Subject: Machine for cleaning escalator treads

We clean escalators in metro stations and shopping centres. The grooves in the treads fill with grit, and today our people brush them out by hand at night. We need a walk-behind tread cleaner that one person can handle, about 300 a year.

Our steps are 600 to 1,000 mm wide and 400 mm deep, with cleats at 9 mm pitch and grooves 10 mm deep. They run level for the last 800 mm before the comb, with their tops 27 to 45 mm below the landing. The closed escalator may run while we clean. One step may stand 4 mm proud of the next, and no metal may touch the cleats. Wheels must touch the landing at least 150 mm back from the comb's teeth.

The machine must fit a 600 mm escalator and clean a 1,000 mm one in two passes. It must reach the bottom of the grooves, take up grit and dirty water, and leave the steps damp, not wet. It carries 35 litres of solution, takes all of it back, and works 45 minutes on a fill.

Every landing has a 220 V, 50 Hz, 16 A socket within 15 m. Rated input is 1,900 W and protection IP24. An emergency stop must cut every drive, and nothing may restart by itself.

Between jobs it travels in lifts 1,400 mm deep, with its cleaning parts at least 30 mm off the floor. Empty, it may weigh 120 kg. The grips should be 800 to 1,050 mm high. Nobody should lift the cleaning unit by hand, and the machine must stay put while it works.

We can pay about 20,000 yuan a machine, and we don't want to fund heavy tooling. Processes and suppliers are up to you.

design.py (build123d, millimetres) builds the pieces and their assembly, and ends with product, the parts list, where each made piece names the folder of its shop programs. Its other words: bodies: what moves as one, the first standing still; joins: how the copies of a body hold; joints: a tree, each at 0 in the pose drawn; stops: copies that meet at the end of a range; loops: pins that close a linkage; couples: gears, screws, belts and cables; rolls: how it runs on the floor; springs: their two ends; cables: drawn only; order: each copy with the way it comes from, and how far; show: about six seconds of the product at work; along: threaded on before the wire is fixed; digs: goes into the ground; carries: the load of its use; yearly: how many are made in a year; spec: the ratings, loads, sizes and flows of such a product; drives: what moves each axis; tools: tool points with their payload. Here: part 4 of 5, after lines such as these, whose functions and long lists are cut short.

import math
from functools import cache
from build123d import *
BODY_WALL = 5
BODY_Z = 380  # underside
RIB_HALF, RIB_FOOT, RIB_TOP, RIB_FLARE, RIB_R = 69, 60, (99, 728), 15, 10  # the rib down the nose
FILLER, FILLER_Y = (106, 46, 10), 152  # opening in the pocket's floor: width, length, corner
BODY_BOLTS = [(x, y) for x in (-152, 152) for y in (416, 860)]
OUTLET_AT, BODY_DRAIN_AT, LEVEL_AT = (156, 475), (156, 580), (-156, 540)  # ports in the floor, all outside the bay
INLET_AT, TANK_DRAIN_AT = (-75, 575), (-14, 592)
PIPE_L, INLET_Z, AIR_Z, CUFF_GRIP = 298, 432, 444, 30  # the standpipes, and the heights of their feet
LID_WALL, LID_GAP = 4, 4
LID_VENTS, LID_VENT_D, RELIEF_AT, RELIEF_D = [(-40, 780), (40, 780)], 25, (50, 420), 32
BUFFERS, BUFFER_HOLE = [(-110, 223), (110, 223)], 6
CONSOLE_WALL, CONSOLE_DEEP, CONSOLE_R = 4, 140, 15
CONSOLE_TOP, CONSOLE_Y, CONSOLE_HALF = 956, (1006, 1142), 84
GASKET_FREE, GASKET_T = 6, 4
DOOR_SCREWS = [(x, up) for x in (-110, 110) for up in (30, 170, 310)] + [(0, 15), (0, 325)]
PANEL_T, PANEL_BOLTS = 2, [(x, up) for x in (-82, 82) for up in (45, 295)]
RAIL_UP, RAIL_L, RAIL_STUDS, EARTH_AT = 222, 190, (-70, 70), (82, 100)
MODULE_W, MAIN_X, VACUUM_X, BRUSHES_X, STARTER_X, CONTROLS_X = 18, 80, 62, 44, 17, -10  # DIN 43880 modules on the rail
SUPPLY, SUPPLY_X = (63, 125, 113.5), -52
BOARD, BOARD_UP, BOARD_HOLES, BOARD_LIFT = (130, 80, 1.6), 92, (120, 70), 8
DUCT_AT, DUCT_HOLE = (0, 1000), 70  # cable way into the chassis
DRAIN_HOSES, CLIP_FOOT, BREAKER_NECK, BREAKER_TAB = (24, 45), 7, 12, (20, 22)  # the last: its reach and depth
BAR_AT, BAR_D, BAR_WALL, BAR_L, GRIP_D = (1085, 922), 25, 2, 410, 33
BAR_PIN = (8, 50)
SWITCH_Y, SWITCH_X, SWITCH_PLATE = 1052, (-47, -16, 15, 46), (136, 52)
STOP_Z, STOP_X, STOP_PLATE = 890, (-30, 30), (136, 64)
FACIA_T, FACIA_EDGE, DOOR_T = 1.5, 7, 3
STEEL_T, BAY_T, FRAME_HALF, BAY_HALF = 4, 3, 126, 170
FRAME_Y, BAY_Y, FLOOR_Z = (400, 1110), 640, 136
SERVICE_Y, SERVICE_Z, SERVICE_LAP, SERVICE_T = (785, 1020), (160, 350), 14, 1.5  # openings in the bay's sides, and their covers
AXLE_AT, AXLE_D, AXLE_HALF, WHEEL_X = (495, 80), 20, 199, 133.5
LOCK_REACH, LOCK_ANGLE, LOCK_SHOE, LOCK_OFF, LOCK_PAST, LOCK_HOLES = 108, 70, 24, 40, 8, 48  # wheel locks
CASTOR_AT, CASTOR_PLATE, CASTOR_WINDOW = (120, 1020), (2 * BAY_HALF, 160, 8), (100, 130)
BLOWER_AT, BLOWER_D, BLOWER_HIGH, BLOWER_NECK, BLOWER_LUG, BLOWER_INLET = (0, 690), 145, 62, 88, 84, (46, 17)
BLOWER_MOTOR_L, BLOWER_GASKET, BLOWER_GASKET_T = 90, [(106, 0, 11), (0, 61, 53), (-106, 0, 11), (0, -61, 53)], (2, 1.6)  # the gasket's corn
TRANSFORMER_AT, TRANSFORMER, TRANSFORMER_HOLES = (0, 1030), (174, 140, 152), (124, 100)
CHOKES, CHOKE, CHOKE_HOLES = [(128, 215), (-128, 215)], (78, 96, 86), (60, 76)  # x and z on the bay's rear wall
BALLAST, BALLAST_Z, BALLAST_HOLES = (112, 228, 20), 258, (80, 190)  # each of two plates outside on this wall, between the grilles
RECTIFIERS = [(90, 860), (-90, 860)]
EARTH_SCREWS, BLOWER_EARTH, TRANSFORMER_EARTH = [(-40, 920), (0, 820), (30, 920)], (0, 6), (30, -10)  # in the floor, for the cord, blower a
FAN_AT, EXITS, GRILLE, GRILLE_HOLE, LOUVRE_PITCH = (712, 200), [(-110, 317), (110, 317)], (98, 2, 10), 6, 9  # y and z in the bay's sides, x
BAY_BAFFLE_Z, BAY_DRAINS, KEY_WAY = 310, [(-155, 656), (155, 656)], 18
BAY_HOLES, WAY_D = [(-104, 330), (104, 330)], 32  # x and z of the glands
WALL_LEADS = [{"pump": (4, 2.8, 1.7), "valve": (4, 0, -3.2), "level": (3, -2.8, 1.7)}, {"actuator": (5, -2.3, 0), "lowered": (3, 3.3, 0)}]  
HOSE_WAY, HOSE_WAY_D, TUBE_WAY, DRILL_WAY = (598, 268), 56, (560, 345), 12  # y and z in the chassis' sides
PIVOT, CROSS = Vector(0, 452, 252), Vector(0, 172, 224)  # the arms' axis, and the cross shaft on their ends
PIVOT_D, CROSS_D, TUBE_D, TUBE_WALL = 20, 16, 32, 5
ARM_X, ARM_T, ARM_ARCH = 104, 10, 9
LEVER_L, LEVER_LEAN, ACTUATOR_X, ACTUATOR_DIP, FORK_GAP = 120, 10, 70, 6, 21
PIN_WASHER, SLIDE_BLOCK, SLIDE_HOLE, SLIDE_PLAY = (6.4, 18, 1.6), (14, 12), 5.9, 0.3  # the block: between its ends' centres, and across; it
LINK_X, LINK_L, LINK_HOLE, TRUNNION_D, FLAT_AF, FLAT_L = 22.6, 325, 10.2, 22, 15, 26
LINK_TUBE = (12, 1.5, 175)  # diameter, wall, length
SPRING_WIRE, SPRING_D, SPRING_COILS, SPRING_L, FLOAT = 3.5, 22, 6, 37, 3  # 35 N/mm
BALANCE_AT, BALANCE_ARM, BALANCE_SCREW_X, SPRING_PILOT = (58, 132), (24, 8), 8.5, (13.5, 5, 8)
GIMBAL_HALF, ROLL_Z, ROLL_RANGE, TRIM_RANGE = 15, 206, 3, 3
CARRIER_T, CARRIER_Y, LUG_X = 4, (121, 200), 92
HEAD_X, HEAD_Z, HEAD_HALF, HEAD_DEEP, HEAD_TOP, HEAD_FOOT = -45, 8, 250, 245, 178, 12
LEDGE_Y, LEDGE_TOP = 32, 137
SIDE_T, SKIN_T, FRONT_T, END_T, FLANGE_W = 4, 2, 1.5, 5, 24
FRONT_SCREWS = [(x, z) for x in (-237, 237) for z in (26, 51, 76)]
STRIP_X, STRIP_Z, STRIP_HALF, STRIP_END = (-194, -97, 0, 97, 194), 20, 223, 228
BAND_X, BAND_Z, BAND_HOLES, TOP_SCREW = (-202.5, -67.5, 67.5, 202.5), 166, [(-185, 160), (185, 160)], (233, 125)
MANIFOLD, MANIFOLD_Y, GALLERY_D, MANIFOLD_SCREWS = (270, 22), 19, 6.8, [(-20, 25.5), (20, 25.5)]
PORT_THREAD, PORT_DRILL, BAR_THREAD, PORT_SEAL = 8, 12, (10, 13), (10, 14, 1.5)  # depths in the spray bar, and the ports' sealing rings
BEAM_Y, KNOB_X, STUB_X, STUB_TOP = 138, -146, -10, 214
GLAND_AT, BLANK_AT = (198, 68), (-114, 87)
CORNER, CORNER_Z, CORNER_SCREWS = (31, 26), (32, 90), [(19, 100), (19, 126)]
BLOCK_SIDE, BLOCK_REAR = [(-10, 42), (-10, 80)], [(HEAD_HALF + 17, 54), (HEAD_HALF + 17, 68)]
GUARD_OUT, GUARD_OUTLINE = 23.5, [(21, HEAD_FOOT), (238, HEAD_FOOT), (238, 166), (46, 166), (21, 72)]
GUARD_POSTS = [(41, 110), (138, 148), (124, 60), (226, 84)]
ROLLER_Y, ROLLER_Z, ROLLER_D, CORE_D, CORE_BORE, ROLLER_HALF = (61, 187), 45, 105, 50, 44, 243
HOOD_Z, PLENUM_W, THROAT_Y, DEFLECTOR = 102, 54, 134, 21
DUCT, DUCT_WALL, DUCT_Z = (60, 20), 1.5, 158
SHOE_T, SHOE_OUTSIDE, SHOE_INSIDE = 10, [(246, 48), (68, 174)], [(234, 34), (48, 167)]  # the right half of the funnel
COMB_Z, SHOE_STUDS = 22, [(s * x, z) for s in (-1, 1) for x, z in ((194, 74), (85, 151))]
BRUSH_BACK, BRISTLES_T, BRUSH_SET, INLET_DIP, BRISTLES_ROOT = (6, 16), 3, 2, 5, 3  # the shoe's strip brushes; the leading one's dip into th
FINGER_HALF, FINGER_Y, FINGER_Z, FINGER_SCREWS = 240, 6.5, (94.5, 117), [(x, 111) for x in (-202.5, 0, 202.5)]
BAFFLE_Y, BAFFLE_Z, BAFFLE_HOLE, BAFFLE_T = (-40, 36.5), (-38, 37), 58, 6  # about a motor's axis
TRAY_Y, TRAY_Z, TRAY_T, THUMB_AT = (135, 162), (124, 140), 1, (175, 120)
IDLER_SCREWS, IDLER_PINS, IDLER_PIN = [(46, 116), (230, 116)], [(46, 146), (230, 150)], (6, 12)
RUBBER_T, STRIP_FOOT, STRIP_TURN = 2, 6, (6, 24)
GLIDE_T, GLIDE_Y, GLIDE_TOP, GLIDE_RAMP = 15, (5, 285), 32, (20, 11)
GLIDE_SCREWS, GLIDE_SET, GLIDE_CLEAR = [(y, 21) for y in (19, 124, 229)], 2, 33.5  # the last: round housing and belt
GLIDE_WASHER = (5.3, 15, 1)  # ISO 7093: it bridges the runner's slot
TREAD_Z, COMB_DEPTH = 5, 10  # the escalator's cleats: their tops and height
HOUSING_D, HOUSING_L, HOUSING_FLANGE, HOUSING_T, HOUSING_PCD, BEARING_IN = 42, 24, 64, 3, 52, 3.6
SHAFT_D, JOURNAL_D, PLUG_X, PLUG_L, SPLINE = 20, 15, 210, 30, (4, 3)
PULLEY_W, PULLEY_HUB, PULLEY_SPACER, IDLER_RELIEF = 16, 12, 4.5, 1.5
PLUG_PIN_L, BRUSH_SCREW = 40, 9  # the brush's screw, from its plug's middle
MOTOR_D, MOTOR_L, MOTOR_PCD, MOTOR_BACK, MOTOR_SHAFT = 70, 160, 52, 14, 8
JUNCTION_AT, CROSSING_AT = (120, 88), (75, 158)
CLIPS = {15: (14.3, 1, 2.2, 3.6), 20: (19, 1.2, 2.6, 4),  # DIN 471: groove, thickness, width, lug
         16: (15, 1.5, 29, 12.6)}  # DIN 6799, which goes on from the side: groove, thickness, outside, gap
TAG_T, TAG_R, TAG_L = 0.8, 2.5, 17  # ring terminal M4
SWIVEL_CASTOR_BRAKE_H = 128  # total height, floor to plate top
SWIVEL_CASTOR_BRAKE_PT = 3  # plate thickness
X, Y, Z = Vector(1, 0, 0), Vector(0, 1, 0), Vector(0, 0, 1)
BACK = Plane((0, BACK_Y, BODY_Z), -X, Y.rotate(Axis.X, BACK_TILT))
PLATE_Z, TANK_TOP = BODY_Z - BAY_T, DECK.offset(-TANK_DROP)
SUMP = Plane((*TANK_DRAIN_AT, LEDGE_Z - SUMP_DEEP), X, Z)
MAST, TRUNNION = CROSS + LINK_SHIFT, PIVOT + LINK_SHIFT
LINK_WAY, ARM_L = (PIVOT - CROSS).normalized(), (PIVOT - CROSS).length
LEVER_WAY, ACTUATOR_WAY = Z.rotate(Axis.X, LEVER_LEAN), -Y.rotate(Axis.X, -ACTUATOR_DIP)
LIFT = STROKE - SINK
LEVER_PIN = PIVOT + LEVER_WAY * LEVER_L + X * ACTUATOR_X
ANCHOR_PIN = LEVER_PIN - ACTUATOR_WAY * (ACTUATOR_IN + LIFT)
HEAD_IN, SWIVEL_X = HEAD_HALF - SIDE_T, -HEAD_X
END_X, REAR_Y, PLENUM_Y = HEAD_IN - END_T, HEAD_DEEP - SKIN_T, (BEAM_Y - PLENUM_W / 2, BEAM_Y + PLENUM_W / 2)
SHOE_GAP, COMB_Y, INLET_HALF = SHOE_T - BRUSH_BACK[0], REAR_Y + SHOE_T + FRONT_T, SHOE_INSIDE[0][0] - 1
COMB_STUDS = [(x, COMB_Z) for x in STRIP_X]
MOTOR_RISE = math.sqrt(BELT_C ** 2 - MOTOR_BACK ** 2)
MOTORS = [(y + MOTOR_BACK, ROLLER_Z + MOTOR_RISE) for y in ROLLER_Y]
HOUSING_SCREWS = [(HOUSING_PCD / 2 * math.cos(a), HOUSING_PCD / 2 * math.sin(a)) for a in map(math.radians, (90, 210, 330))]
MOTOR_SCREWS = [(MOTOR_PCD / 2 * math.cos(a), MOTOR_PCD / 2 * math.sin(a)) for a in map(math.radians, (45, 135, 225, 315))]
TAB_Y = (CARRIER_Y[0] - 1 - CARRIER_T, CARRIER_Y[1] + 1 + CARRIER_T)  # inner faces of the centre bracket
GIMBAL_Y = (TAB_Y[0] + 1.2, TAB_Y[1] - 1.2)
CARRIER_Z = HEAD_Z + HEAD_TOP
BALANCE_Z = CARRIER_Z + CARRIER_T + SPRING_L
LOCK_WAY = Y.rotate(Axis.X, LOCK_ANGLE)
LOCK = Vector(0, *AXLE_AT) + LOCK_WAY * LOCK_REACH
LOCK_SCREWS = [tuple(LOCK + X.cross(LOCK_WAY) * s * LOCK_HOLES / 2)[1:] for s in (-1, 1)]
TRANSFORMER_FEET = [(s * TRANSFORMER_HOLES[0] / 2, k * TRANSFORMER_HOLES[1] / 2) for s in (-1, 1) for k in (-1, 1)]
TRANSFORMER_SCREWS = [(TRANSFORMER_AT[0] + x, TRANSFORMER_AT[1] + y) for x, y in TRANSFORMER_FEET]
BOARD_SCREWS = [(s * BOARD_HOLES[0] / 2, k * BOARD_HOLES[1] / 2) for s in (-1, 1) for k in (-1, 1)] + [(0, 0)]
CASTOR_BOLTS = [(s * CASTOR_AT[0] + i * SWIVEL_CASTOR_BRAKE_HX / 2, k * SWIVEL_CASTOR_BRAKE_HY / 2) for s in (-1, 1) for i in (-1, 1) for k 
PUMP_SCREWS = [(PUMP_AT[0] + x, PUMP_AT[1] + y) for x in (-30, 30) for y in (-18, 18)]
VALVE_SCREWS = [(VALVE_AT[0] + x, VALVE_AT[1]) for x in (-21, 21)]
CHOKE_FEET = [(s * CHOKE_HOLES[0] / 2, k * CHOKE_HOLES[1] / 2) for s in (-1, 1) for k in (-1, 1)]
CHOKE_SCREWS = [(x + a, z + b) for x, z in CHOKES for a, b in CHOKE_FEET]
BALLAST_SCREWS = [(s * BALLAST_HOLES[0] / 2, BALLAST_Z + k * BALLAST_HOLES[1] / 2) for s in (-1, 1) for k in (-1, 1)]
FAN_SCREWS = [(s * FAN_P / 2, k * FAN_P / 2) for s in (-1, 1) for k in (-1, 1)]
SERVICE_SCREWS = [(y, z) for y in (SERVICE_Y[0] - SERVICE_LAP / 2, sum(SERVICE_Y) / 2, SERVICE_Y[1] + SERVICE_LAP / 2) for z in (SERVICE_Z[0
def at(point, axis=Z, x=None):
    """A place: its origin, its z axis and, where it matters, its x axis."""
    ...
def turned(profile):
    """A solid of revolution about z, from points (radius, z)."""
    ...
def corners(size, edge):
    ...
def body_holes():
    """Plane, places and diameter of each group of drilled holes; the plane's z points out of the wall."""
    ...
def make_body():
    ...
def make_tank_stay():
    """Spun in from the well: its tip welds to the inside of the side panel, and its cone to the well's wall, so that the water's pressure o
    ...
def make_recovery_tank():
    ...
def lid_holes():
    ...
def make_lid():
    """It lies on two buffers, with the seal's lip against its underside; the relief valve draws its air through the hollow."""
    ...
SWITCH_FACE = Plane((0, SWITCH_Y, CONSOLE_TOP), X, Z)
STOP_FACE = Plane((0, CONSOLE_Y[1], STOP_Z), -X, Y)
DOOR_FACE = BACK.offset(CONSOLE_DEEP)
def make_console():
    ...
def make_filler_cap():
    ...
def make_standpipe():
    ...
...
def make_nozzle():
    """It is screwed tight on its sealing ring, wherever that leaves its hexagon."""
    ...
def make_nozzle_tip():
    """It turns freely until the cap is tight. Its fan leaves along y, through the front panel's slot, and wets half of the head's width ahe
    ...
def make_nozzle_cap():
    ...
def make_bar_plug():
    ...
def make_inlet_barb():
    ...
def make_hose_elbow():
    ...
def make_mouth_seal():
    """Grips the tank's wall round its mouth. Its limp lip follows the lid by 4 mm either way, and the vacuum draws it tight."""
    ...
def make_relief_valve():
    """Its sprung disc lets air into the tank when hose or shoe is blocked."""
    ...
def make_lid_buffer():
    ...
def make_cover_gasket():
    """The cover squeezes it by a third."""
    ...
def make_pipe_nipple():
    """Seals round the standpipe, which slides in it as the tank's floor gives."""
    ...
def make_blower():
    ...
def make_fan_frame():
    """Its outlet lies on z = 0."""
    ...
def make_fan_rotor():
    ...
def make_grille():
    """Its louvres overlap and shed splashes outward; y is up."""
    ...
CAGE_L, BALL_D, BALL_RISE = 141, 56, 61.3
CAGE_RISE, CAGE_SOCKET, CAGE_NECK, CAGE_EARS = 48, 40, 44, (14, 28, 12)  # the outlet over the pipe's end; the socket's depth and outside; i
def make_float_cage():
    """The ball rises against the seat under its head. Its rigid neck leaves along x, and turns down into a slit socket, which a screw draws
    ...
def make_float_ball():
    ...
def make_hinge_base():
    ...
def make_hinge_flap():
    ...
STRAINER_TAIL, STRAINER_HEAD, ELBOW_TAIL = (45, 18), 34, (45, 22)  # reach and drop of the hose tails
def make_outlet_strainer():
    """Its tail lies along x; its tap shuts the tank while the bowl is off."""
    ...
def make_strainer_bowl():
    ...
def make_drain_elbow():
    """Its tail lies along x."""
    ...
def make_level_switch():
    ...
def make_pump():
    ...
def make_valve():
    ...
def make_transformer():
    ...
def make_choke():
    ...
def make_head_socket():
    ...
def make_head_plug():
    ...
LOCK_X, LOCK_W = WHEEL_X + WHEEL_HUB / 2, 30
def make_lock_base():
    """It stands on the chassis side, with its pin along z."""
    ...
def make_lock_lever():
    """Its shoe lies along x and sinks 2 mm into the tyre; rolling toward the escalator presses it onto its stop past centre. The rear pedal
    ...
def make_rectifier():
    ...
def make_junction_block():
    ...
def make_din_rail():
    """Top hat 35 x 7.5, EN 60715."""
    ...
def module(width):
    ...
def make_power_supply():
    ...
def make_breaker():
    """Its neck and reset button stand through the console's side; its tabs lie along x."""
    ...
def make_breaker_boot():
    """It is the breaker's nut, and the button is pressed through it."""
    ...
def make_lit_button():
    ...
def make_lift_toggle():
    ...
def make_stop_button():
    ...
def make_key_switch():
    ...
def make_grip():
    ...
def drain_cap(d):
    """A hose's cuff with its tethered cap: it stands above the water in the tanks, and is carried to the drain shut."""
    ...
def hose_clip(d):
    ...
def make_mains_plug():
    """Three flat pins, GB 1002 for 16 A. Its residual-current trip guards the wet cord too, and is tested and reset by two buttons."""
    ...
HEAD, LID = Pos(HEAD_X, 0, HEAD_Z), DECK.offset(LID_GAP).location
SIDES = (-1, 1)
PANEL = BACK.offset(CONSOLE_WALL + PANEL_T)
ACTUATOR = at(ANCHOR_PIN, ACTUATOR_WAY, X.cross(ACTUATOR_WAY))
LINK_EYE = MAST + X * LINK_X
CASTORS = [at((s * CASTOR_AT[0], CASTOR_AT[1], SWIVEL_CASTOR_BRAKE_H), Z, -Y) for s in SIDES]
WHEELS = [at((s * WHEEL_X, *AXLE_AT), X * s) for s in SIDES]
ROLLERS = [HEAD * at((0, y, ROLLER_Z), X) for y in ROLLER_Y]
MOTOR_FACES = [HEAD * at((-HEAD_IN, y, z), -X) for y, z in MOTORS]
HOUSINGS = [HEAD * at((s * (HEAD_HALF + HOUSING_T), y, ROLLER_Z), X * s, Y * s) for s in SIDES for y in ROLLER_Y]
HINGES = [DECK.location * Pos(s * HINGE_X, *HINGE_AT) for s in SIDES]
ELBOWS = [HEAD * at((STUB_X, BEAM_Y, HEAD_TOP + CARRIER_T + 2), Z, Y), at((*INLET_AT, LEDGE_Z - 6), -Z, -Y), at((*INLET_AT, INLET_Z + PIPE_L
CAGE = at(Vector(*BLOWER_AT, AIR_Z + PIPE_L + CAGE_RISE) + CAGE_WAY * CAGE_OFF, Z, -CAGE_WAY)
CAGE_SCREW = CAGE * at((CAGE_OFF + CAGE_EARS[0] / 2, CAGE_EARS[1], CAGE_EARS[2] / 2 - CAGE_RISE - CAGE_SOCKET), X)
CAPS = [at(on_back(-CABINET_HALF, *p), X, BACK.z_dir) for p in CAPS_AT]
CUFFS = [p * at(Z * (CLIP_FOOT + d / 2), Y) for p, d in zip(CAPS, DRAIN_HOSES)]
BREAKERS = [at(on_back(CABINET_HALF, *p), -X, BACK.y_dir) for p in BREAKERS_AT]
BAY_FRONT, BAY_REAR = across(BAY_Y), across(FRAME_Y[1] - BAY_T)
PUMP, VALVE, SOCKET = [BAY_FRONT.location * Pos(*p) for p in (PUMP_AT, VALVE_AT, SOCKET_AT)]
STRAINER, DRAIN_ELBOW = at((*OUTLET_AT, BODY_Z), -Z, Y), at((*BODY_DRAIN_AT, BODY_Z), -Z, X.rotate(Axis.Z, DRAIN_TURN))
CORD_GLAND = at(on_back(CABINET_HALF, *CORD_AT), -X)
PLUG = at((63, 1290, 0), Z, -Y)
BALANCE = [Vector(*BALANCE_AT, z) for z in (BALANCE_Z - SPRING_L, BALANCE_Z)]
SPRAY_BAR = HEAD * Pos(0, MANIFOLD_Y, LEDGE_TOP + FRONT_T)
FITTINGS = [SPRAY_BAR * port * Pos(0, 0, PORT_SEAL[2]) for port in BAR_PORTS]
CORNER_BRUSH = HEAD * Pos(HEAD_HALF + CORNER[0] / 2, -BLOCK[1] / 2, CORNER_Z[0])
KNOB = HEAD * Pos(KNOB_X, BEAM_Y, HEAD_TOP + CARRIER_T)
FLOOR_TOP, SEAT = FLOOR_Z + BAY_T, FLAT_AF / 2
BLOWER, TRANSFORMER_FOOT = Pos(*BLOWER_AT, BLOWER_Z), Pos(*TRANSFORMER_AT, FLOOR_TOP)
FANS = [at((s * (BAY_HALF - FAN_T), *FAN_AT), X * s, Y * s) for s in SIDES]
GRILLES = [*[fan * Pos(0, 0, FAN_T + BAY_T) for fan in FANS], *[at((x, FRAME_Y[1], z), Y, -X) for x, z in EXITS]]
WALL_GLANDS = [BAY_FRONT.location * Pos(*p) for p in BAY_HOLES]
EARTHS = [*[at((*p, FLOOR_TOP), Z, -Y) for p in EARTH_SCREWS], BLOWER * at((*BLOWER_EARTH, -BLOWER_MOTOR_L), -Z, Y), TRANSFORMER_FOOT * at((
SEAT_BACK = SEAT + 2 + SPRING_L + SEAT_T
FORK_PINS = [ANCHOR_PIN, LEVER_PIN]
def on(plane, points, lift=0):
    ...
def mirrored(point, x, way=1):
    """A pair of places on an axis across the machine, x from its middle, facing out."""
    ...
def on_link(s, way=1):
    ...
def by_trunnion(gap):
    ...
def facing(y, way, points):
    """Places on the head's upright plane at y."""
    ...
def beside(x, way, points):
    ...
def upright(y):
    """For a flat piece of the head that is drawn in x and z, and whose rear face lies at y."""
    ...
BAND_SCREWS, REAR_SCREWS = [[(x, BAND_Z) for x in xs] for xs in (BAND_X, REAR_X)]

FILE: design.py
CLINCH_NUTS = [*facing(LEDGE_Y + 2 * SKIN_T, 1, BAND_SCREWS + FINGER_SCREWS), HEAD * at((*JUNCTION_AT, HOOD_Z - SKIN_T), -Z),
               *facing(REAR_Y - SKIN_T, -1, REAR_SCREWS), HEAD * at((*TOP_SCREW, HEAD_TOP - 2 * SKIN_T), -Z)]
PULLEYS, MOTOR_PULLEYS = beside(-PULLEY_X, -1, [(y, ROLLER_Z) for y in ROLLER_Y]), beside(BELT_X, -1, MOTORS)
INLET_BRUSH, SEALING_BRUSH = [upright(y + BRUSH_BACK[0]) * Pos(0, COMB_Z) for y in (REAR_Y, COMB_Y)]
FACIA_SCREWS = on(SWITCH_FACE, corners(SWITCH_PLATE, FACIA_EDGE)) + on(STOP_FACE, corners(STOP_PLATE, FACIA_EDGE))
SHAFT_ENDS = mirrored(CROSS, ARM_X + ARM_T) + mirrored(PIVOT, FRAME_HALF + STEEL_T)

if __name__ == "__main__":
    side, lug, lever, arm, carrier_lug, elbow = make_chassis_side(), make_actuator_lug(), make_lift_lever(), make_lift_arm(), make_carrier_lug(), make_hose_elbow()
    housing, roller_shaft, plug, runner = make_bearing_housing(), make_roller_shaft(), make_drive_plug(), make_glide_bar()
    bristles, belt, washer, clip_20, bush_20 = make_roller_bristles(), make_belt(), ring(8.4, 16, 1.6), shaft_clip(20), flanged_bush(20, 23, 16.5, 30, 1.5)
    nut_4, lock_nut_4, pilot, fan_rotor, grille = nut(4, 3.2), lock_nut(4, 3.2, 1.8), make_spring_pilot(), make_fan_rotor(), make_grille()
    assembly = Compound(children=[
        Location() * make_chassis_tub(),  # Chassis tub-1
        *[at(X * x, X) * side for x in (-FRAME_HALF - STEEL_T, FRAME_HALF)],  # Chassis side
        *[at(X * x, X) * make_bay_side() for x in (-BAY_HALF - BAY_T, BAY_HALF)],  # Bay side
        *[at(X * x, X) * make_bay_cover() for x in (-BAY_HALF - BAY_T - SERVICE_T, BAY_HALF + BAY_T)],  # Bay cover
        *[at((s * (BAY_HALF + BAY_T + SERVICE_T), *p), X * s) * button_screw(4, 6) for s in SIDES for p in SERVICE_SCREWS],  # Bay screw
        Pos(0, 0, BAY_BAFFLE_Z - SERVICE_T) * make_bay_baffle(),  # Bay baffle-1
        *[p * make_fan_frame() for p in FANS],  # Fan frame
        *[p * fan_rotor for p in FANS],  # Fan rotor
        *[p * grille for p in GRILLES],  # Grille
        *[p * Pos(*q, GRILLE[1]) * make_fan_screw() for p in GRILLES[:2] for q in FAN_SCREWS],  # Fan screw
        *[p * Pos(*q, GRILLE[1]) * button_screw(5, 8) for p in GRILLES[2:] for q in FAN_SCREWS],  # Grille screw
        *[at((*p, FLOOR_Z), -Z) * blind_grommet(KEY_WAY, BAY_T) for p in BODY_BOLTS[1::2]],  # Floor plug
        WALL_GLANDS[0] * wall_gland(WALL_LEADS[0]),  # Pump gland-1
        WALL_GLANDS[1] * wall_gland(WALL_LEADS[1]),  # Actuator gland-1
        *[p * at(-Z * BAY_T, -Z) * nut(20, 5, 26) for p in WALL_GLANDS],  # Wall nut
        *[p * grommet(26, WAY_D, STEEL_T) for p in mirrored((0, *TUBE_WAY), FRAME_HALF + STEEL_T)],  # Hose grommet
        at((FRAME_HALF + STEEL_T, *HOSE_WAY), X) * grommet(HOSE_WAY_D - 6, HOSE_WAY_D, STEEL_T),  # Waste grommet-1
        Pos(*DUCT_AT, BODY_Z + CONSOLE_WALL) * grommet(DUCT_HOLE - 6, DUCT_HOLE, CONSOLE_WALL + BAY_T),  # Duct grommet-1
        SOCKET * make_head_socket(),  # Head socket-1
        SOCKET * at(-Z * BAY_T, -Z) * nut(20, 5, 26),  # Socket nut-1
        SOCKET * Pos(0, 0, 3) * make_head_plug(),  # Head plug-1
        Pos(0, 0, PLATE_Z) * make_chassis_deck(),  # Chassis deck-1
        Pos(0, CASTOR_AT[1], FLOOR_Z - CASTOR_PLATE[2]) * make_castor_plate(),  # Castor plate-1
        *[at(ANCHOR_PIN + X * x, X) * lug for x in (-FORK_W / 2, FORK_GAP / 2)],  # Actuator lug
        *[p * Rot(0, 0, 90) * make_swivel_castor_brake_plate() for p in CASTORS],  # Castor top
        *[p * make_swivel_castor_brake_fork() for p in CASTORS],  # Castor fork
        *[p * make_swivel_castor_brake_wheel() for p in CASTORS],  # Castor wheel
        *[p * make_swivel_castor_brake_pedal() for p in CASTORS],  # Castor pedal
        *[at((x, CASTOR_AT[1] + y, SWIVEL_CASTOR_BRAKE_H - SWIVEL_CASTOR_BRAKE_PT), -Z) * hex_bolt(8, 10) for x, y in CASTOR_BOLTS],  # Castor bolt
        at((0, *AXLE_AT), X) * make_axle(),  # Axle-1
        *[p * make_wheel_centre() for p in WHEELS],  # Wheel centre
        *[p * make_wheel_tread() for p in WHEELS],  # Wheel tread
        *[p * make_wheel_bearing() for p in WHEELS],  # Wheel bearing
        *[p * ring(21, 37, 3) for x in (FRAME_HALF + STEEL_T, WHEEL_CLIP_X - 3) for p in mirrored((0, *AXLE_AT), x)],  # Wheel washer
        *[p * clip_20 for p in mirrored((0, *AXLE_AT), WHEEL_CLIP_X + 0.05)],  # Axle clip
        *[at(LOCK + X * s * (FRAME_HALF + STEEL_T), X * s, X.cross(LOCK_WAY)) * make_lock_base() for s in SIDES],  # Lock base
        *[at(LOCK + X * s * LOCK_X, X, -LOCK_WAY.rotate(Axis.X, LOCK_OFF)) * make_lock_lever() for s in SIDES],  # Lock lever
        *[at((s * FRAME_HALF, *p), -X * s) * button_screw(6, 12) for s in SIDES for p in LOCK_SCREWS],  # Lock screw
        TRANSFORMER_FOOT * make_transformer(),  # Transformer-1
        *[at((*p, FLOOR_Z - CASTOR_PLATE[2]), -Z) * hex_bolt(8, 20) for p in TRANSFORMER_SCREWS],  # Transformer screw
        *[p * make_choke() for p in on(BAY_REAR, CHOKES)],  # Choke
        *[at((x, FRAME_Y[1], z), Y) * button_screw(5, 10) for x, z in CHOKE_SCREWS],  # Choke screw
        *[at((x, FRAME_Y[1] - BAY_T, z), -Y) * make_weld_nut() for x, z in BALLAST_SCREWS],  # Ballast nut
        *[at((0, FRAME_Y[1] + k * BALLAST[2], BALLAST_Z), Y) * make_ballast_plate() for k in (0, 1)],  # Ballast plate
        *[at((x, FRAME_Y[1] + 2 * BALLAST[2], z), Y) * cap_screw(8, 50) for x, z in BALLAST_SCREWS],  # Ballast screw
        *[p * make_rectifier() for p in on(Plane.XY, RECTIFIERS, FLOOR_TOP)],  # Rectifier
        *[p * cap_screw(5, 20) for p in on(Plane.XY, RECTIFIERS, FLOOR_TOP + 11)],  # Rectifier screw
        *[at((*p, FLOOR_Z), -Z) * nut(5, 4.7) for p in RECTIFIERS],  # Rectifier nut
        *[p * Pos(0, 0, 1) * make_earth_tag() for p in EARTHS],  # Earth tag
        *[p * Pos(0, 0, 1 + TAG_T) * button_screw(4, 6) for p in EARTHS],  # Earth screw
        PUMP * make_pump(),  # Pump-1
        *[p * button_screw(4, 8) for p in on(BAY_FRONT, PUMP_SCREWS, 4)],  # Pump screw
        VALVE * make_valve(),  # Valve-1
        *[p * button_screw(4, 6) for p in on(BAY_FRONT, VALVE_SCREWS, 2)],  # Valve screw
        Pos(*BLOWER_AT, BODY_Z) * make_blower_gasket(),  # Blower gasket-1
        BLOWER * make_blower(),  # Blower-1
        *[BLOWER * Pos(s * BLOWER_LUG, 0, 4) * cap_screw(6, 20) for s in SIDES],  # Blower screw
        *[at((BLOWER_AT[0] + s * BLOWER_LUG, BLOWER_AT[1], PLATE_Z), -Z) * lock_nut(6, 5.2, 1.8) for s in SIDES],  # Blower nut
        BLOWER * Pos(0, 0, BLOWER_HIGH + BLOWER_INLET[1]) * make_pipe_nipple(),  # Pipe nipple-1
        at(PIVOT, X) * make_pivot_shaft(),  # Pivot shaft-1
        at(PIVOT, X) * make_torque_tube(),  # Torque tube-1
        *[p * bush_20 for p in mirrored(PIVOT, TUBE_HALF)],  # Pivot bush
        *[at(CROSS + X * x, X, LINK_WAY) * arm for x in (-ARM_X - ARM_T, ARM_X)],  # Lift arm
        *[at(PIVOT + X * (ACTUATOR_X + x), X, LEVER_WAY) * lever for x in (-FORK_W / 2, FORK_GAP / 2)],  # Lift lever
        *[at(LEVER_PIN + X * x, X, ACTUATOR_WAY) * make_slide_block() for x in (-FORK_W / 2, FORK_GAP / 2)],  # Slide block
        ACTUATOR * make_actuator_housing(),  # Actuator housing-1
        ACTUATOR * Pos(0, 0, LIFT) * make_actuator_rod(),  # Actuator rod-1
        *[q * ring(*PIN_WASHER) for p in FORK_PINS for q in mirrored(p, FORK_W / 2 + 0.05)],  # Pin washer
        *[at(p - X * PIN_GRIP / 2, -X) * make_actuator_pin() for p in FORK_PINS],  # Actuator pin
        *[at(p + X * (PIN_GRIP / 2 + 0.02), X, -Y) * circlip(5, 11, 0.7, 4.1) for p in FORK_PINS],  # Actuator clip
        at(TRUNNION, X, LINK_WAY) * make_trunnion(),  # Trunnion-1
        *[p * bush_20 for p in mirrored(TRUNNION, FRAME_HALF + STEEL_T)],  # Trunnion bush
        *[p * clip_20 for p in mirrored(TRUNNION, TRUNNION_CLIP_X + 0.05)],  # Trunnion clip
        on_link(20, -1) * turned([*shank(8, LINK_L), (0, 0)]),  # Link rod-1
        at(LINK_EYE, -LINK_WAY, X.cross(LINK_WAY)) * make_rod_end(),  # Rod end-1
        at(LINK_EYE, X) * make_rod_end_ball(),  # Rod end ball-1
        on_link(36) * nut(8, 6.8),  # Link lock nut-1
        by_trunnion(SEAT_BACK)[0] * make_link_tube(),  # Link tube-1
        on_link(ARM_L - SEAT - 2 - FLOAT) * ring(8.04, 10, 2 * (SEAT + 2 + FLOAT)),  # Link sleeve-1
        *[p * ring(10.5, 20, 2) for p in by_trunnion(SEAT)],  # Spring washer
        by_trunnion(SEAT + 2)[0] * make_link_spring(),  # Link spring-1
        *[p * make_balance_spring() for p in (by_trunnion(SEAT + 2)[1], at(BALANCE[0]))],  # Balance spring
        *[at(p, Z * s) * pilot for p, s in zip(BALANCE, (1, -1))],  # Spring pilot
        Pos(0, BALANCE_AT[1], BALANCE_Z) * make_balance_arm(),  # Balance arm-1
        *[Pos(s * BALANCE_SCREW_X, BALANCE_AT[1], BALANCE_Z + BALANCE_ARM[1]) * button_screw(6, 20) for s in SIDES],  # Balance screw
        *[p * make_spring_seat() for p in by_trunnion(SEAT + 2 + SPRING_L)],  # Spring seat
        *[p * nut(8, 6.8) for p in (by_trunnion(SEAT_BACK + LINK_TUBE[2])[0], by_trunnion(SEAT_BACK)[1])],  # Spring nut
        at(MAST + X * GIMBAL_HALF, X) * washer,  # Mast washer-1
        at(LINK_EYE + X * 6, X) * cap_screw(8, 30),  # Mast screw-1
        at(CROSS, X) * make_cross_shaft(),  # Cross shaft-1
        *[p * washer for p in SHAFT_ENDS],  # Shaft washer
        *[p * Pos(0, 0, 1.6) * cap_screw(8, 20) for p in SHAFT_ENDS],  # Shaft screw
        at(CROSS, X) * make_gimbal_block(),  # Gimbal block-1
        *[p * flanged_bush(16, 18, 12, 24, 1) for p in mirrored(CROSS, GIMBAL_HALF)],  # Gimbal bush
        *[at(CROSS + X * x, X) * make_gimbal_clip() for x in (-GIMBAL_CLIP_X - CLIPS[CROSS_D][1] - 0.05, GIMBAL_CLIP_X + 0.05)],  # Gimbal clip
        *[at((0, y + s * 6, ROLL_Z), Y * s) * make_roll_screw() for s, y in zip(SIDES, GIMBAL_Y)],  # Roll screw
        *[at((0, y, ROLL_Z), -Y * s) * flanged_bush(8, 10, 5.5, 15, 1) for s, y in zip(SIDES, TAB_Y)],  # Roll bush
        Pos(0, BEAM_Y, CARRIER_Z) * make_carrier(),  # Carrier-1
        *[at(CROSS + X * x, X) * carrier_lug for x in (-LUG_X - CARRIER_T, LUG_X)],  # Carrier lug
        Pos(0, BEAM_Y, CARRIER_Z) * make_swivel_bush(),  # Swivel bush-1
        Pos(0, BEAM_Y, CARRIER_Z + BUSH_HIGH) * sunk_screw(8, 20),  # Swivel screw-1
        KNOB * washer,  # Knob washer-1
        KNOB * Pos(0, 0, 1.6) * make_star_knob_knob(),  # Star knob-1
        KNOB * Pos(0, 0, 1.6) * make_star_knob_insert(),  # Knob stud-1
        HEAD * make_drive_plate(),  # Drive plate-1
        HEAD * make_idler_plate(),  # Idler plate-1
        HEAD * at(X * END_X, X) * make_end_plate(),  # End plate-1
        *[p * dowel(*IDLER_PIN) for p in beside(END_X, 1, IDLER_PINS)],  # Idler pin
        upright(FRONT_T + SIDE_T) * make_front_post(),  # Front post-1
        HEAD * make_front_hood(),  # Front hood-1
        HEAD * Pos(0, 0, HOOD_Z - SKIN_T) * make_rear_hood(),  # Rear hood-1
        upright(REAR_Y) * make_rear_wall(),  # Rear wall-1
        HEAD * make_plenum(),  # Plenum-1
        upright(PLENUM_Y[1]) * make_plenum_wall(),  # Plenum wall-1
        upright(REAR_Y - SKIN_T) * Pos(STUB_X, DUCT_Z) * make_duct(),  # Duct-1
        HEAD * Pos(STUB_X, BEAM_Y, STUB_TOP - STUB_L) * make_hose_stub(),  # Hose stub-1
        *[HEAD * at((x, BEAM_Y, HEAD_TOP - 2 * SKIN_T), -Z) * make_weld_nut() for x in (SWIVEL_X, KNOB_X)],  # Weld nut
        *[p * grommet(8, 12, SKIN_T) for s in SIDES for p in facing(BEAM_Y + s * PLENUM_W / 2, s, [CROSSING_AT])],  # Grommet
        *[p * make_thumb_screw() for p in beside(HEAD_HALF, 1, IDLER_SCREWS)],  # Idler screw
        HEAD * make_top_cover(),  # Top cover-1
        *[p * button_screw(4, 8) for p in [*facing(LEDGE_Y, -1, BAND_SCREWS), *facing(HEAD_DEEP, 1, REAR_SCREWS), HEAD * Pos(*TOP_SCREW, HEAD_TOP)]],  # Cover screw
        HEAD * make_finger_guard(),  # Finger guard-1
        *[p * button_screw(4, 6) for p in facing(LEDGE_Y + SKIN_T - FRONT_T, -1, FINGER_SCREWS)],  # Finger guard screw
        HEAD * Pos(*GLAND_AT, HEAD_TOP) * gland(8.2),  # Head gland-1
        HEAD * at((*GLAND_AT, HEAD_TOP - SKIN_T), -Z) * nut(16, 5, 22),  # Gland nut-1
        HEAD * Pos(*BLANK_AT, HEAD_TOP) * blind_grommet(12, SKIN_T),  # Blanking plug-1
        HEAD * Pos(*JUNCTION_AT, HOOD_Z) * make_junction_block(),  # Junction block-1
        HEAD * Pos(*JUNCTION_AT, HOOD_Z + 16) * button_screw(4, 20),  # Junction screw-1
        *[HEAD * at(X * x, X) * runner for x in (-HEAD_HALF - GLIDE_T, HEAD_HALF)],  # Glide bar
        *[p * ring(*GLIDE_WASHER) for s in SIDES for p in beside(s * (HEAD_HALF + GLIDE_T), s, GLIDE_SCREWS)],  # Glide washer
        *[p * button_screw(5, 20) for s in SIDES for p in beside(s * (HEAD_HALF + GLIDE_T + GLIDE_WASHER[2]), s, GLIDE_SCREWS)],  # Glide screw
        HEAD * at(Y * REAR_Y, Y, -X) * make_shoe_frame(),  # Shoe frame-1
        INLET_BRUSH * brush_back(INLET_HALF),  # Inlet brush-1
        INLET_BRUSH * brush_bristles(INLET_HALF, INLET_DIP),  # Inlet bristles-1
        *[p * ring(4.3, 8, SHOE_GAP) for p in facing(REAR_Y + SHOE_T, -1, COMB_STUDS)],  # Shoe spacer
        upright(COMB_Y) * make_shoe_plate(),  # Shoe plate-1
        SEALING_BRUSH * brush_back(ROLLER_HALF),  # Sealing brush-1
        SEALING_BRUSH * brush_bristles(ROLLER_HALF, COMB_DEPTH),  # Sealing bristles-1
        *[p * stud(25) for p in facing(REAR_Y - SKIN_T, 1, COMB_STUDS + SHOE_STUDS)],  # Comb stud
        *[p * make_knurled_nut() for p in facing(COMB_Y + BRUSH_BACK[0], 1, COMB_STUDS) + facing(COMB_Y, 1, SHOE_STUDS)],  # Comb nut
        *[p * make_clinch_nut() for p in CLINCH_NUTS],  # Clinch nut
        HEAD * make_front_panel(),  # Front panel-1
        *[p * button_screw(4, 6) for p in facing(0, -1, FRONT_SCREWS)],  # Front screw
        upright(FRONT_T + RUBBER_T) * make_blue_strip(),  # Blue strip-1
        upright(FRONT_T + RUBBER_T + SKIN_T) * Pos(0, STRIP_Z) * make_clamp_strip(),  # Clamp strip-1
        *[p * button_screw(4, 12) for p in facing(0, -1, [(x, STRIP_Z) for x in STRIP_X])],  # Strip screw
        *[p * lock_nut_4 for p in facing(FRONT_T + 4, 1, [(x, STRIP_Z) for x in STRIP_X])],  # Strip nut
        HEAD * Pos(0, 0, LEDGE_TOP) * make_bar_pad(),  # Bar pad-1
        SPRAY_BAR * make_spray_bar(),  # Spray bar-1
        *[SPRAY_BAR * p * ring(*PORT_SEAL) for p in BAR_PORTS],  # Port seal
        *[p * make_bar_plug() for p in FITTINGS[3:]],  # Bar plug
        *[p * make_nozzle() for p in FITTINGS[:2]],  # Nozzle
        *[p * make_nozzle_tip() for p in FITTINGS[:2]],  # Nozzle tip
        *[p * make_nozzle_cap() for p in FITTINGS[:2]],  # Nozzle cap
        FITTINGS[2] * make_inlet_barb(),  # Inlet barb-1
        *[HEAD * at((*p, LEDGE_TOP - FRONT_T), -Z) * button_screw(4, 10) for p in MANIFOLD_SCREWS],  # Bar screw
        HEAD * make_debris_tray(),  # Debris tray-1
        HEAD * at(X * (TRAY_X - TRAY_T), X) * make_tray_end(),  # Tray end-1
        HEAD * make_tray_face(),  # Tray face-1

        HEAD * at(HANDLE_FOOT, HANDLE_WAY, Y) * make_tray_handle(),  # Tray handle-1
        beside(FACE_KNEE.X, 1, [THUMB_AT])[0] * make_thumb_screw(),  # Thumb screw-1
        HEAD * make_corner_holder(),  # Corner holder-1
        *[p * button_screw(4, 6) for p in beside(HEAD_HALF + SKIN_T, 1, CORNER_SCREWS)],  # Bracket screw
        HEAD * make_corner_bracket(),  # Corner bracket-1
        CORNER_BRUSH * make_corner_block(),  # Corner block-1
        CORNER_BRUSH * make_corner_bristles(),  # Corner bristles-1
        *[p * button_screw(4, 10) for p in beside(HEAD_HALF + CORNER[0], 1, BLOCK_SIDE) + facing(SKIN_T, 1, BLOCK_REAR)],  # Block screw
        *[p * housing for p in HOUSINGS],  # Bearing housing
        *[p * Pos(*q, -0.02) * sunk_screw(4, 8) for p in HOUSINGS for q in HOUSING_SCREWS],  # Housing screw
        *[p * Pos(0, 0, -BEARING_IN - 11) * ring(21.5, 35, 11) for p in HOUSINGS],  # Bearing outer ring
        *[p * Pos(0, 0, -BEARING_IN - 11) * ring(15, 21.4, 11) for p in HOUSINGS],  # Bearing inner ring
        *[p * Pos(0, 0, 0.05 - BEARING_IN) * make_internal_circlip_ring() for p in HOUSINGS],  # Bearing clip
        *[p * at(Z * (7 - HOUSING_L), -Z) * make_lip_seal() for p in HOUSINGS],  # Lip seal
        *[p * roller_shaft for p in ROLLERS],  # Roller shaft
        *[p * Pos(0, 0, s * PLUG_X) * plug for p in ROLLERS for s in SIDES],  # Drive plug
        *[p * at((-PLUG_PIN_L / 2, 0, s * PLUG_X), X) * ring(2.4, 4, PLUG_PIN_L) for p in ROLLERS for s in SIDES],  # Plug pin
        *[p * at((CORE_D / 2, 0, PLUG_X + BRUSH_SCREW), X) * button_screw(4, 12) for p in ROLLERS],  # Brush screw
        *[p * make_roller_core() for p in ROLLERS],  # Roller core
        *[p * bristles for p in ROLLERS],  # Roller bristles
        *[p * at((JOURNAL_R - KEYWAY[2], 0, KEY_X), X, Z) * make_drive_key() for p in ROLLERS],  # Drive key
        *[p * Pos(0, 0, -PULLEY_SPACER) * ring(JOURNAL_D + 0.1, 20, PULLEY_SPACER) for p in PULLEYS],  # Pulley spacer
        *[p * make_roller_pulley() for p in PULLEYS],  # Roller pulley
        *[p * Pos(0, 0, PULLEY_HUB + 0.05) * shaft_clip(15) for p in PULLEYS],  # Pulley clip
        *[p * make_motor_stator() for p in MOTOR_FACES],  # Motor stator
        *[p * make_motor_rotor() for p in MOTOR_FACES],  # Motor rotor
        *[HEAD * at((MOTOR_L - HEAD_IN + BAFFLE_T * (s < 0), *p), X * s, Y * s) * make_motor_baffle() for s, p in zip((1, -1), MOTORS)],  # Motor baffle
        *[p * Pos(*q, SIDE_T) * button_screw(5, 10) for p in MOTOR_FACES for q in MOTOR_SCREWS],  # Motor screw
        *[p * make_motor_pulley() for p in MOTOR_PULLEYS],  # Motor pulley
        *[p * at(X * (MOTOR_SHAFT / 2 + 4.5), X) * set_screw(4, 5) for p in MOTOR_PULLEYS],  # Pulley screw
        *[HEAD * at((BELT_X, y, ROLLER_Z), X, (0, MOTOR_BACK, MOTOR_RISE)) * belt for y in ROLLER_Y],  # Belt
        *[p * make_guard_post() for p in beside(-HEAD_HALF, -1, GUARD_POSTS)],  # Guard post
        HEAD * at(-X * (HEAD_HALF + GUARD_OUT), X) * make_belt_cover(),  # Belt cover-1
        *[p * button_screw(4, 8) for p in beside(-HEAD_HALF - GUARD_OUT, -1, GUARD_POSTS)],  # Guard screw
        *[p * elbow for p in ELBOWS],  # Hose elbow
        Location() * make_body(),  # Body-1
        *[p * make_tank_insert() for plane, points, _ in body_holes()[:2] for p in on(plane, points)],  # Tank insert
        *[p * make_tank_stay() for plane, points, _ in body_holes()[2:4] for p in on(plane, points)],  # Tank stay
        *[p * rivet_nut(BODY_WALL) for p in on(*body_holes()[-1][:2])],  # Deck rivet nut
        *[p * rivet_nut(LID_WALL) for p in [LID * q for q in on(*lid_holes()[-1][:2])] + on(DOOR_FACE, DOOR_SCREWS) + FACIA_SCREWS + CAPS],  # Small rivet nut
        *[at((*p, PLATE_Z), -Z) * cap_screw(8, 16) for p in BODY_BOLTS],  # Body screw
        STRAINER * make_outlet_strainer(),  # Outlet strainer-1
        STRAINER * Pos(0, 0, STRAINER_HEAD - 8) * make_strainer_bowl(),  # Strainer bowl-1
        at((*LEVEL_AT, BODY_Z), -Z) * make_level_switch(),  # Level switch-1
        DRAIN_ELBOW * make_drain_elbow(),  # Drain elbow-1
        SUMP.location * make_drain_spigot(),  # Drain spigot-1
        Pos(0, FILLER_Y, RIB_TOP[1]) * make_filler_cap(),  # Filler cap-1
        Location() * make_recovery_tank(),  # Recovery tank-1
        *[p * make_standpipe() for p in (Pos(*INLET_AT, INLET_Z), Pos(*BLOWER_AT, AIR_Z))],  # Standpipe
        TANK_TOP.location * make_mouth_seal(),  # Mouth seal-1
        CAGE * make_float_cage(),  # Float cage-1
        CAGE_SCREW * button_screw(4, 20),  # Cage screw-1
        CAGE_SCREW * at(-Z * CAGE_EARS[0], -Z) * lock_nut_4,  # Cage nut-1
        CAGE * Pos(0, 0, 3 + BALL_D / 2 - CAGE_L) * make_float_ball(),  # Float ball-1
        CAGE * Pos(0, 0, -CAGE_L) * ring(65.5, 77, 115),  # Foam filter-1
        LID * make_lid(),  # Lid-1
        LID * at((*RELIEF_AT, 0), -Z) * make_relief_valve(),  # Relief valve-1
        *[LID * at((*p, 0), -Z) * make_lid_buffer() for p in BUFFERS],  # Lid buffer
        *[p * make_hinge_base() for p in HINGES],  # Hinge base
        *[p * make_hinge_flap() for p in HINGES],  # Hinge flap
        *[p * button_screw(5, 12) for p in on(*body_holes()[-1][:2], 3) + [LID * q for q in on(*lid_holes()[-1][:2], 3)]],  # Hinge screw
        BACK.location * make_console(),  # Console-1
        at((-BAR_L / 2, *BAR_AT), X) * make_handlebar(),  # Handlebar-1
        Pos(0, BAR_AT[0], CONSOLE_TOP) * turned([*shank(*BAR_PIN), (0, 0)]),  # Bar pin-1
        *[p * make_grip() for p in mirrored((0, *BAR_AT), CONSOLE_HALF)],  # Grip
        SWITCH_FACE.location * make_switch_plate(),  # Switch plate-1
        on(SWITCH_FACE, [(SWITCH_X[0], 0)], FACIA_T)[0] * make_lift_toggle(),  # Lift toggle-1
        on(SWITCH_FACE, [(SWITCH_X[0], 0)], FACIA_T)[0] * nut(6, 2, 8),  # Toggle nut-1
        *[p * make_lit_button() for p in on(SWITCH_FACE, [(x, 0) for x in SWITCH_X[1:]], FACIA_T)],  # Lit button
        *[p * turned([(0, 0), (8, 0), (8, 2.5), (7, 3), (0, 3)]) for p in on(SWITCH_FACE, [(x, 0) for x in SWITCH_X[1:]], FACIA_T + 1)],  # Button lens
        *[p * nut(19, 3, 22) for p in on(SWITCH_FACE, [(x, 0) for x in SWITCH_X[1:]], -3)],  # Button nut
        STOP_FACE.location * make_stop_plate(),  # Stop plate-1
        on(STOP_FACE, [(STOP_X[0], 0)], FACIA_T)[0] * make_stop_button(),  # Stop button-1
        on(STOP_FACE, [(STOP_X[1], 0)], FACIA_T)[0] * make_key_switch(),  # Key switch-1
        *[p * ring(22, 29, 6) for p in on(STOP_FACE, [(x, 0) for x in STOP_X], -6)],  # Fixing ring
        *[p * Pos(0, 0, FACIA_T) * button_screw(5, 12) for p in FACIA_SCREWS],  # Plate screw
        CORD_GLAND * gland(9.2),  # Cord gland-1
        CORD_GLAND * at(-Z * CONSOLE_WALL, -Z) * nut(16, 5, 22),  # Gland nut-2
        PLUG * make_mains_plug(),  # Mains plug-1
        CAPS[0] * hose_clip(DRAIN_HOSES[0]),  # Hose clip-1
        CAPS[1] * hose_clip(DRAIN_HOSES[1]),  # Waste clip-1
        CUFFS[0] * drain_cap(DRAIN_HOSES[0]),  # Drain cap-1
        CUFFS[1] * drain_cap(DRAIN_HOSES[1]),  # Waste cap-1
        *[p * Pos(0, 0, 3) * button_screw(5, 12) for p in CAPS],  # Hanger screw
        BACK.offset(CONSOLE_WALL).location * make_electrics_panel(),  # Electrics panel-1
        *[p * cap_screw(8, 20) for p in on(PANEL, PANEL_BOLTS)],  # Console screw
        *[p * stud(8) for p in on(PANEL, [(x, RAIL_UP) for x in RAIL_STUDS], -PANEL_T)],  # Panel stud
        *[p * nut_4 for p in on(PANEL, [(x, RAIL_UP) for x in RAIL_STUDS], 1)],  # Stud nut
        on(PANEL, [EARTH_AT], -PANEL_T)[0] * stud(10),  # Earth stud-1
        *[p * ring(4.3, 8, 1) for p in on(PANEL, [EARTH_AT]) + EARTHS],  # Earth lock washer
        on(PANEL, [EARTH_AT], 1)[0] * nut_4,  # Earth nut-1
        on(PANEL, [(0, RAIL_UP)])[0] * make_din_rail(),  # DIN rail-1
        BREAKERS[0] * make_breaker(),  # Mains breaker-1
        *[p * make_breaker() for p in BREAKERS[1:]],  # Motor breaker
        *[p * make_breaker_boot() for p in BREAKERS],  # Breaker boot
        on(PANEL, [(MAIN_X, RAIL_UP)])[0] * module(MODULE_W),  # Main contactor-1
        *[p * module(MODULE_W) for p in on(PANEL, [(x, RAIL_UP) for x in (VACUUM_X, BRUSHES_X, CONTROLS_X)])],  # Load contactor
        on(PANEL, [(STARTER_X, RAIL_UP)])[0] * module(2 * MODULE_W),  # Soft starter-1
        on(PANEL, [(SUPPLY_X, RAIL_UP)])[0] * make_power_supply(),  # Power supply-1
        *[p * ring(3, 4.2, BOARD_LIFT + PANEL_T) for p in on(PANEL, [(x, BOARD_UP + y) for x, y in BOARD_SCREWS], -PANEL_T)],  # Board standoff
        on(PANEL, [(0, BOARD_UP)], BOARD_LIFT)[0] * make_relay_board(),  # Relay board-1
        *[p * make_board_screw() for p in on(PANEL, [(x, BOARD_UP + y) for x, y in BOARD_SCREWS], BOARD_LIFT + BOARD[2])],  # Board screw
        DOOR_FACE.location * make_cover_gasket(),  # Cover gasket-1
        DOOR_FACE.offset(GASKET_T).location * make_console_cover(),  # Console cover-1
        *[p * button_screw(5, 16) for p in on(DOOR_FACE, DOOR_SCREWS, GASKET_T + DOOR_T)],  # Door screw
    ])


def n(name, *numbers):
    return [f"{name}-{k}" for k in numbers]


def upto(name, last, first=1):
    return n(name, *range(first, last + 1))


def made(name, material, finish):
    return name, {"folder": name.lower().replace(" ", "_"), "material": material, "finish": finish}


def unit(sold_as, material, finish, grams, **more):
    return {"bought": sold_as, "material": material, "finish": finish, "grams": grams, **more}


def thread(male, d, pitch, start, end):
    return {"male": male, "d": d, "pitch": pitch, "from": list(start), "to": list(end)}


def put(copies, way=None, travel=40):
    copies = [copies] if isinstance(copies, str) else copies
    return {"put": copies, "from": list(way), "travel": travel} if way is not None else {"put": copies}


def either_side(left, right, travel=40):
    return [put(left, -X, travel), put(right, X, travel)]


def group(name, *steps):
    return {"group": name, "steps": list(steps)}


def earthed(k):
    """The washer bites through the coat."""
    return [f"Earth lock washer-{k + 1}", f"Earth tag-{k}", f"Earth screw-{k}"]


def hinge(name, on_body, moves, point, axis, span=None, **more):
    return {"name": name, "type": "hinge", "on": on_body, "moves": moves, "at": list(point), "axis": list(axis), **({"range": span} if span else {}), **more}


def cable(d, finish, *way):
    """Its points are (point, direction) on the frame, or (body, point, direction)."""
    return {"d": d, "finish": finish, "through": [[p[0] if len(p) == 3 else "frame", list(p[-2]), list(p[-1])] for p in way]}


def place(location, *point):
    return (location * Pos(*point)).position


GREY, BLACK, STAINLESS, BRUSHED = "#76837c plastic", "black paint", "stainless steel 304", "brushed stainless steel"
CASTOR, WHEEL = "swivel castor with brake, 100 x 32 rubber, plate 100 x 85, 70 kg", "solid wheel 160 x 40, bore 20, roller bearing, rubber, 135 kg"
LIFTER, MOTOR = "linear actuator 24 V 1500 N 6 mm/s, stroke 50, self-locking, with end switches and their signal contacts", "permanent-magnet DC motor 36 V 300 W 2800 rpm, IP54, fan-cooled, with thermal cut-out"
BRUSH, TUFTS, FLOAT_VALVE = "roller brush 105 x 486, nylon bristles on a splined core", "block brush 27 x 24, tampico", "float shut-off cage 68 x 164 with ball, on a rigid neck with a clamping socket 38"
KNOB_NAME, EYE, FRICTION, BUTTON = "star knob 40, M8x20 stud, DIN 6336", "stainless rod end M8, female, ISO 12240-4", "friction hinge 60, 4 N m", "latching push button 19 mm, blue LED 24 V, IP65"

WHEEL_LOCK, FILTER = "over-centre wheel lock for solid tyres, with rocker pedal and a detent of 5 N m", "spin-weld tank outlet with tap, strainer and screw-off bowl, hose tail 6"
INLET_STRIP, SEALING_STRIP = [f"strip brush {size}, dense nylon bristles on a slotted back 6 x 16" for size in ("466 x 14", "486 x 19")]
JET = "side-outlet spray nozzle, flat jet 70 deg, 0.33 l/min, M10 x 1, whose tip is aimed under a cap with a seal"
FAN = "axial fan 92 x 92 x 25, 24 V 3 W, 87 m3/h"

PIECES = dict([
    *[made(name, "HDPE", GREY) for name in ("Body", "Recovery tank", "Lid", "Console", "Standpipe", "Drain spigot", "Tank stay")],
    *[made(name, "mild steel S235", BLACK) for name in ("Chassis tub", "Chassis side", "Bay side", "Bay cover", "Bay baffle", "Chassis deck", "Castor plate", "Actuator lug", "Ballast plate", "Torque tube", "Lift arm", "Lift lever")],
    *[made(name, STAINLESS, "stainless steel") for name in ("Axle", "Pivot shaft", "Cross shaft", "Trunnion", "Swivel bush", "Bearing housing", "Roller shaft", "Link spring", "Balance spring",
                                                         "Spring seat", "Spring pilot", "Link tube", "Handlebar", "Duct", "Hose stub", "Tray handle")],
    *[made(name, STAINLESS, BRUSHED) for name in ("Carrier", "Carrier lug", "Balance arm", "Drive plate", "Idler plate", "End plate", "Front hood", "Rear hood", "Plenum", "Plenum wall", "Top cover", "Front panel", "Belt cover",
                                                 "Rear wall", "Front post", "Shoe plate", "Bar pad", "Clamp strip", "Debris tray", "Tray end", "Tray face", "Corner holder", "Switch plate", "Stop plate")],
    made("Corner bracket", STAINLESS, "#3a3a38 paint"), made("Console cover", "ABS V0", "dark grey plastic"), made("Filler cap", "PA12", "black plastic"), made("Drive plug", "acetal (POM)", "white plastic"),
    made("Glide bar", "acetal (POM)", "white plastic"), made("Slide block", "acetal (POM)", "black plastic"), made("Shoe frame", "acetal (POM)", "black plastic"), made("Finger guard", STAINLESS, BLACK),
    made("Gimbal block", "aluminium 6061-T6", "#202020 anodised aluminium"), made("Spray bar", "aluminium 6061-T6", "#1a9fd8 anodised aluminium"),
    made("Blue strip", "rubber NBR", "#2a5fd0 rubber"), made("Blower gasket", "rubber EPDM", "black rubber"), made("Motor baffle", "foam", "black foam"),
    made("Electrics panel", "galvanised steel DX51D", "zinc steel"), made("Relay board", "FR4", "green plastic")])

# Screws without a locking nut on the head and the lift are set with thread locker.
PIECES |= {name: {"bought": standard, "material": STAINLESS, "finish": "stainless steel"} for standard, names in {
    "ISO4017 M8x10": ["Castor bolt"], "ISO4017 M8x20": ["Transformer screw"], "ISO4762 M5x20": ["Rectifier screw"], "ISO4762 M6x20": ["Blower screw"],
    "ISO4762 M8x16": ["Body screw"], "ISO4762 M8x20": ["Shaft screw", "Console screw"], "ISO4762 M8x30": ["Mast screw"], "ISO4762 M8x50": ["Ballast screw"], "ISO10642 M8x20": ["Swivel screw"],
    "ISO7380 M4x6": ["Valve screw", "Earth screw", "Bracket screw", "Front screw", "Finger guard screw"], "ISO7380 M4x8": ["Pump screw", "Cover screw", "Guard screw"], "ISO10642 M4x8": ["Housing screw"],
    "ISO7380 M4x10": ["Bar screw", "Block screw"], "ISO7380 M4x12": ["Strip screw", "Brush screw"], "ISO7380 M4x20": ["Junction screw", "Cage screw"],
    "ISO7380 M5x8": ["Grille screw"], "TAPPING 5.5x13": ["Fan screw"], "ISO7380 M5x10": ["Motor screw", "Choke screw"], "ISO7380 M5x12": ["Hinge screw", "Plate screw", "Hanger screw"], "ISO7380 M5x16": ["Door screw"], "ISO7380 M5x20": ["Glide screw"],
    "ISO7380 M6x12": ["Lock screw"], "ISO7380 M6x20": ["Balance screw"],
    "ISO7045 M3x6": ["Board screw"], "ISO4026 M4x5": ["Pulley screw"], "ISO10511 M4": ["Strip nut", "Cage nut"], "DIN466 M4": ["Comb nut"], "ISO7040 M6": ["Blower nut"],
    "ISO4032 M4": ["Stud nut", "Earth nut"], "ISO4032 M5": ["Rectifier nut"], "ISO4032 M8": ["Link lock nut", "Spring nut"], "ISO2338 6x12": ["Idler pin"], "ISO7089 M10": ["Spring washer"],
    "ISO7089 M8": ["Mast washer", "Shaft washer", "Knob washer"], "ISO7089 M20": ["Wheel washer"], f"ROD M8x{LINK_L}": ["Link rod"]}.items() for name in names}

PIECES |= {name: {"bought": standard} for standard, names in {
    "DIN6799 5": ["Actuator clip"], "BEARING 6202": ["Bearing outer ring", "Bearing inner ring"],  # the bearings are sealed on both sides
    "STUD M4x8": ["Panel stud"], "STUD M4x10": ["Earth stud"], "STANDOFF M3x10": ["Board standoff"]}.items() for name in names}

# Clinch parts for stainless sheet are of the hardened 400 series.
PIECES |= {name: {"bought": standard, "material": "stainless steel 420", "finish": "stainless steel"} for name, standard in (("Clinch nut", "CLINCH M4"), ("Comb stud", "STUD M4x25"))}
PIECES["Bay screw"] = {"bought": "ISO7380 M4x6", "finish": "blackened steel"}

PIECES |= {
    "Castor top": unit(CASTOR, "steel", "zinc steel", 295), "Castor fork": unit(CASTOR, "steel", "zinc steel", 362),
    "Castor wheel": unit(CASTOR, "rubber", "dark grey rubber", 208), "Castor pedal": unit(CASTOR, "steel", "zinc steel", 62),
    "Wheel centre": unit(WHEEL, "PP", "grey plastic", 218), "Wheel tread": unit(WHEEL, "rubber", "black rubber", 370), "Wheel bearing": unit(WHEEL, "steel", "steel", 80),
    **{name: unit(f"shaft circlip DIN 471 {d} x {CLIPS[d][1]}, groove {CLIPS[d][0]} x {CLIPS[d][1] + 0.1:.1f}", "stainless spring steel 301", "stainless steel", grams)
       for name, d, grams in (("Axle clip", 20, 1.3), ("Trunnion clip", 20, 1.3), ("Pulley clip", 15, 0.72))},
    "Bearing clip": unit("bore circlip DIN 472 35 x 1.5, groove 37 x 1.6", "stainless spring steel 301", "stainless steel", 3.3),
    "Gimbal clip": unit("E-clip DIN 6799 15, groove 15 x 1.6", "stainless spring steel 301", "stainless steel", 3.7),
    "Lock base": unit(WHEEL_LOCK, "steel", BLACK, 100, threads=[thread(False, 6, 1, X * x, X * x + Z * 8) for x in (-LOCK_HOLES / 2, LOCK_HOLES / 2)]), "Lock lever": unit(WHEEL_LOCK, "aluminium", BLACK, 125),
    **{name: unit(f"flanged polymer plain bush {size}", "acetal (POM)", "dark grey plastic", grams)
       for name, size, grams in (("Pivot bush", "20 x 23 x 16.5", 3), ("Trunnion bush", "20 x 23 x 16.5", 3), ("Gimbal bush", "16 x 18 x 12", 1.2), ("Roll bush", "8 x 10 x 5.5", 0.3))},
    "Transformer": unit("laminated safety transformer 220 V to 42 V 1000 VA, resin-cast, with thermal fuse", "steel", BLACK, 14000,
                        threads=[*[thread(False, 8, 1.25, (*p, 0), (*p, 9)) for p in TRANSFORMER_FEET], thread(False, 4, 0.7, (*TRANSFORMER_EARTH, TRANSFORMER[2]), (*TRANSFORMER_EARTH, TRANSFORMER[2] - 7))]),
    "Choke": unit("smoothing choke 5 mH 12 A DC, resin-cast", "steel", BLACK, 2500, threads=[thread(False, 5, 0.8, (*p, 0), (*p, 8)) for p in CHOKE_FEET]),
    "Rectifier": unit("bridge rectifier KBPC5010, 50 A 1000 V", "aluminium", "aluminium", 30),
    "Head socket": unit("panel socket, 4 poles, 20 A, IP67, keyed", "PA6", "black plastic", 15, threads=[thread(True, 20, 1.5, Z * 0, Z * -14), thread(True, 18, 1, Z * 3, Z * 15)]),
    "Head plug": unit("cable plug with cord grip, 4 poles, 20 A, IP67, keyed", "PA6", "black plastic", 30, threads=[thread(False, 18, 1, Z * 0, Z * 12.5)]),
    **{name: unit("lock nut M20 x 1.5", "PA6", "grey plastic", 3, threads=[thread(False, 20, 1.5, Z * 0, Z * 5)]) for name in ("Socket nut", "Wall nut")},
    "Pump": unit("diaphragm pump 24 V 20 W, 0.65 l/min, 3 bar, IP65", "PP", "black plastic", 520), "Valve": unit("solenoid valve 24 V 5 W, normally shut, hose tails 6, IP65", "PA6", "black plastic", 110),
    "Blower": unit("two-stage bypass vacuum motor 220 V 800 W, 145 across, with inlet tube and thermal cut-out", "steel", "zinc steel", 2300,
                   threads=[thread(False, 4, 0.7, (*BLOWER_EARTH, -BLOWER_MOTOR_L), (*BLOWER_EARTH, 7 - BLOWER_MOTOR_L))]),
    "Fan frame": unit(FAN, "PBT-GF30", "black plastic", 50), "Fan rotor": unit(FAN, "PBT-GF30", "dark grey plastic", 34), "Grille": unit("splash louvre 98 x 98, holes 82.5, IP24", "ABS", "black plastic", 28),
    **{name: unit(f"cable gland M20 with a seal for {len(leads)} leads, IP68", "PA6", "black plastic", 11, threads=[thread(True, 20, 1.5, Z * 0, Z * -9)]) for name, leads in zip(("Pump gland", "Actuator gland"), WALL_LEADS)},
    "Floor plug": unit("blind grommet for a hole of 18 in a wall of 3", "rubber", "black rubber", 1.2), "Earth tag": unit("crimp ring terminal M4, 1.5 to 2.5 mm2", "copper", "tin", 0.8),
    "Actuator housing": unit(LIFTER, "aluminium", "aluminium", 720), "Actuator rod": unit(LIFTER, STAINLESS, "stainless steel", 130),
    "Actuator pin": unit("clevis pin 6 x 36 with groove", "steel C45", "zinc steel", 9), "Pin washer": unit("large washer ISO 7093 6.4 x 18 x 1.6", STAINLESS, "stainless steel", 2.8),
    "Glide washer": unit("large washer ISO 7093 5.3 x 15 x 1", STAINLESS, "stainless steel", 1.2),
    "Rod end": unit(EYE, STAINLESS, "stainless steel", 36, threads=[thread(False, 8, 1.25, Z * -36, Z * -20)]), "Rod end ball": unit(EYE, STAINLESS, "stainless steel", 10),
    "Link sleeve": unit("sintered bronze bush 8 x 10 x 25", "bronze", "bronze", 5),
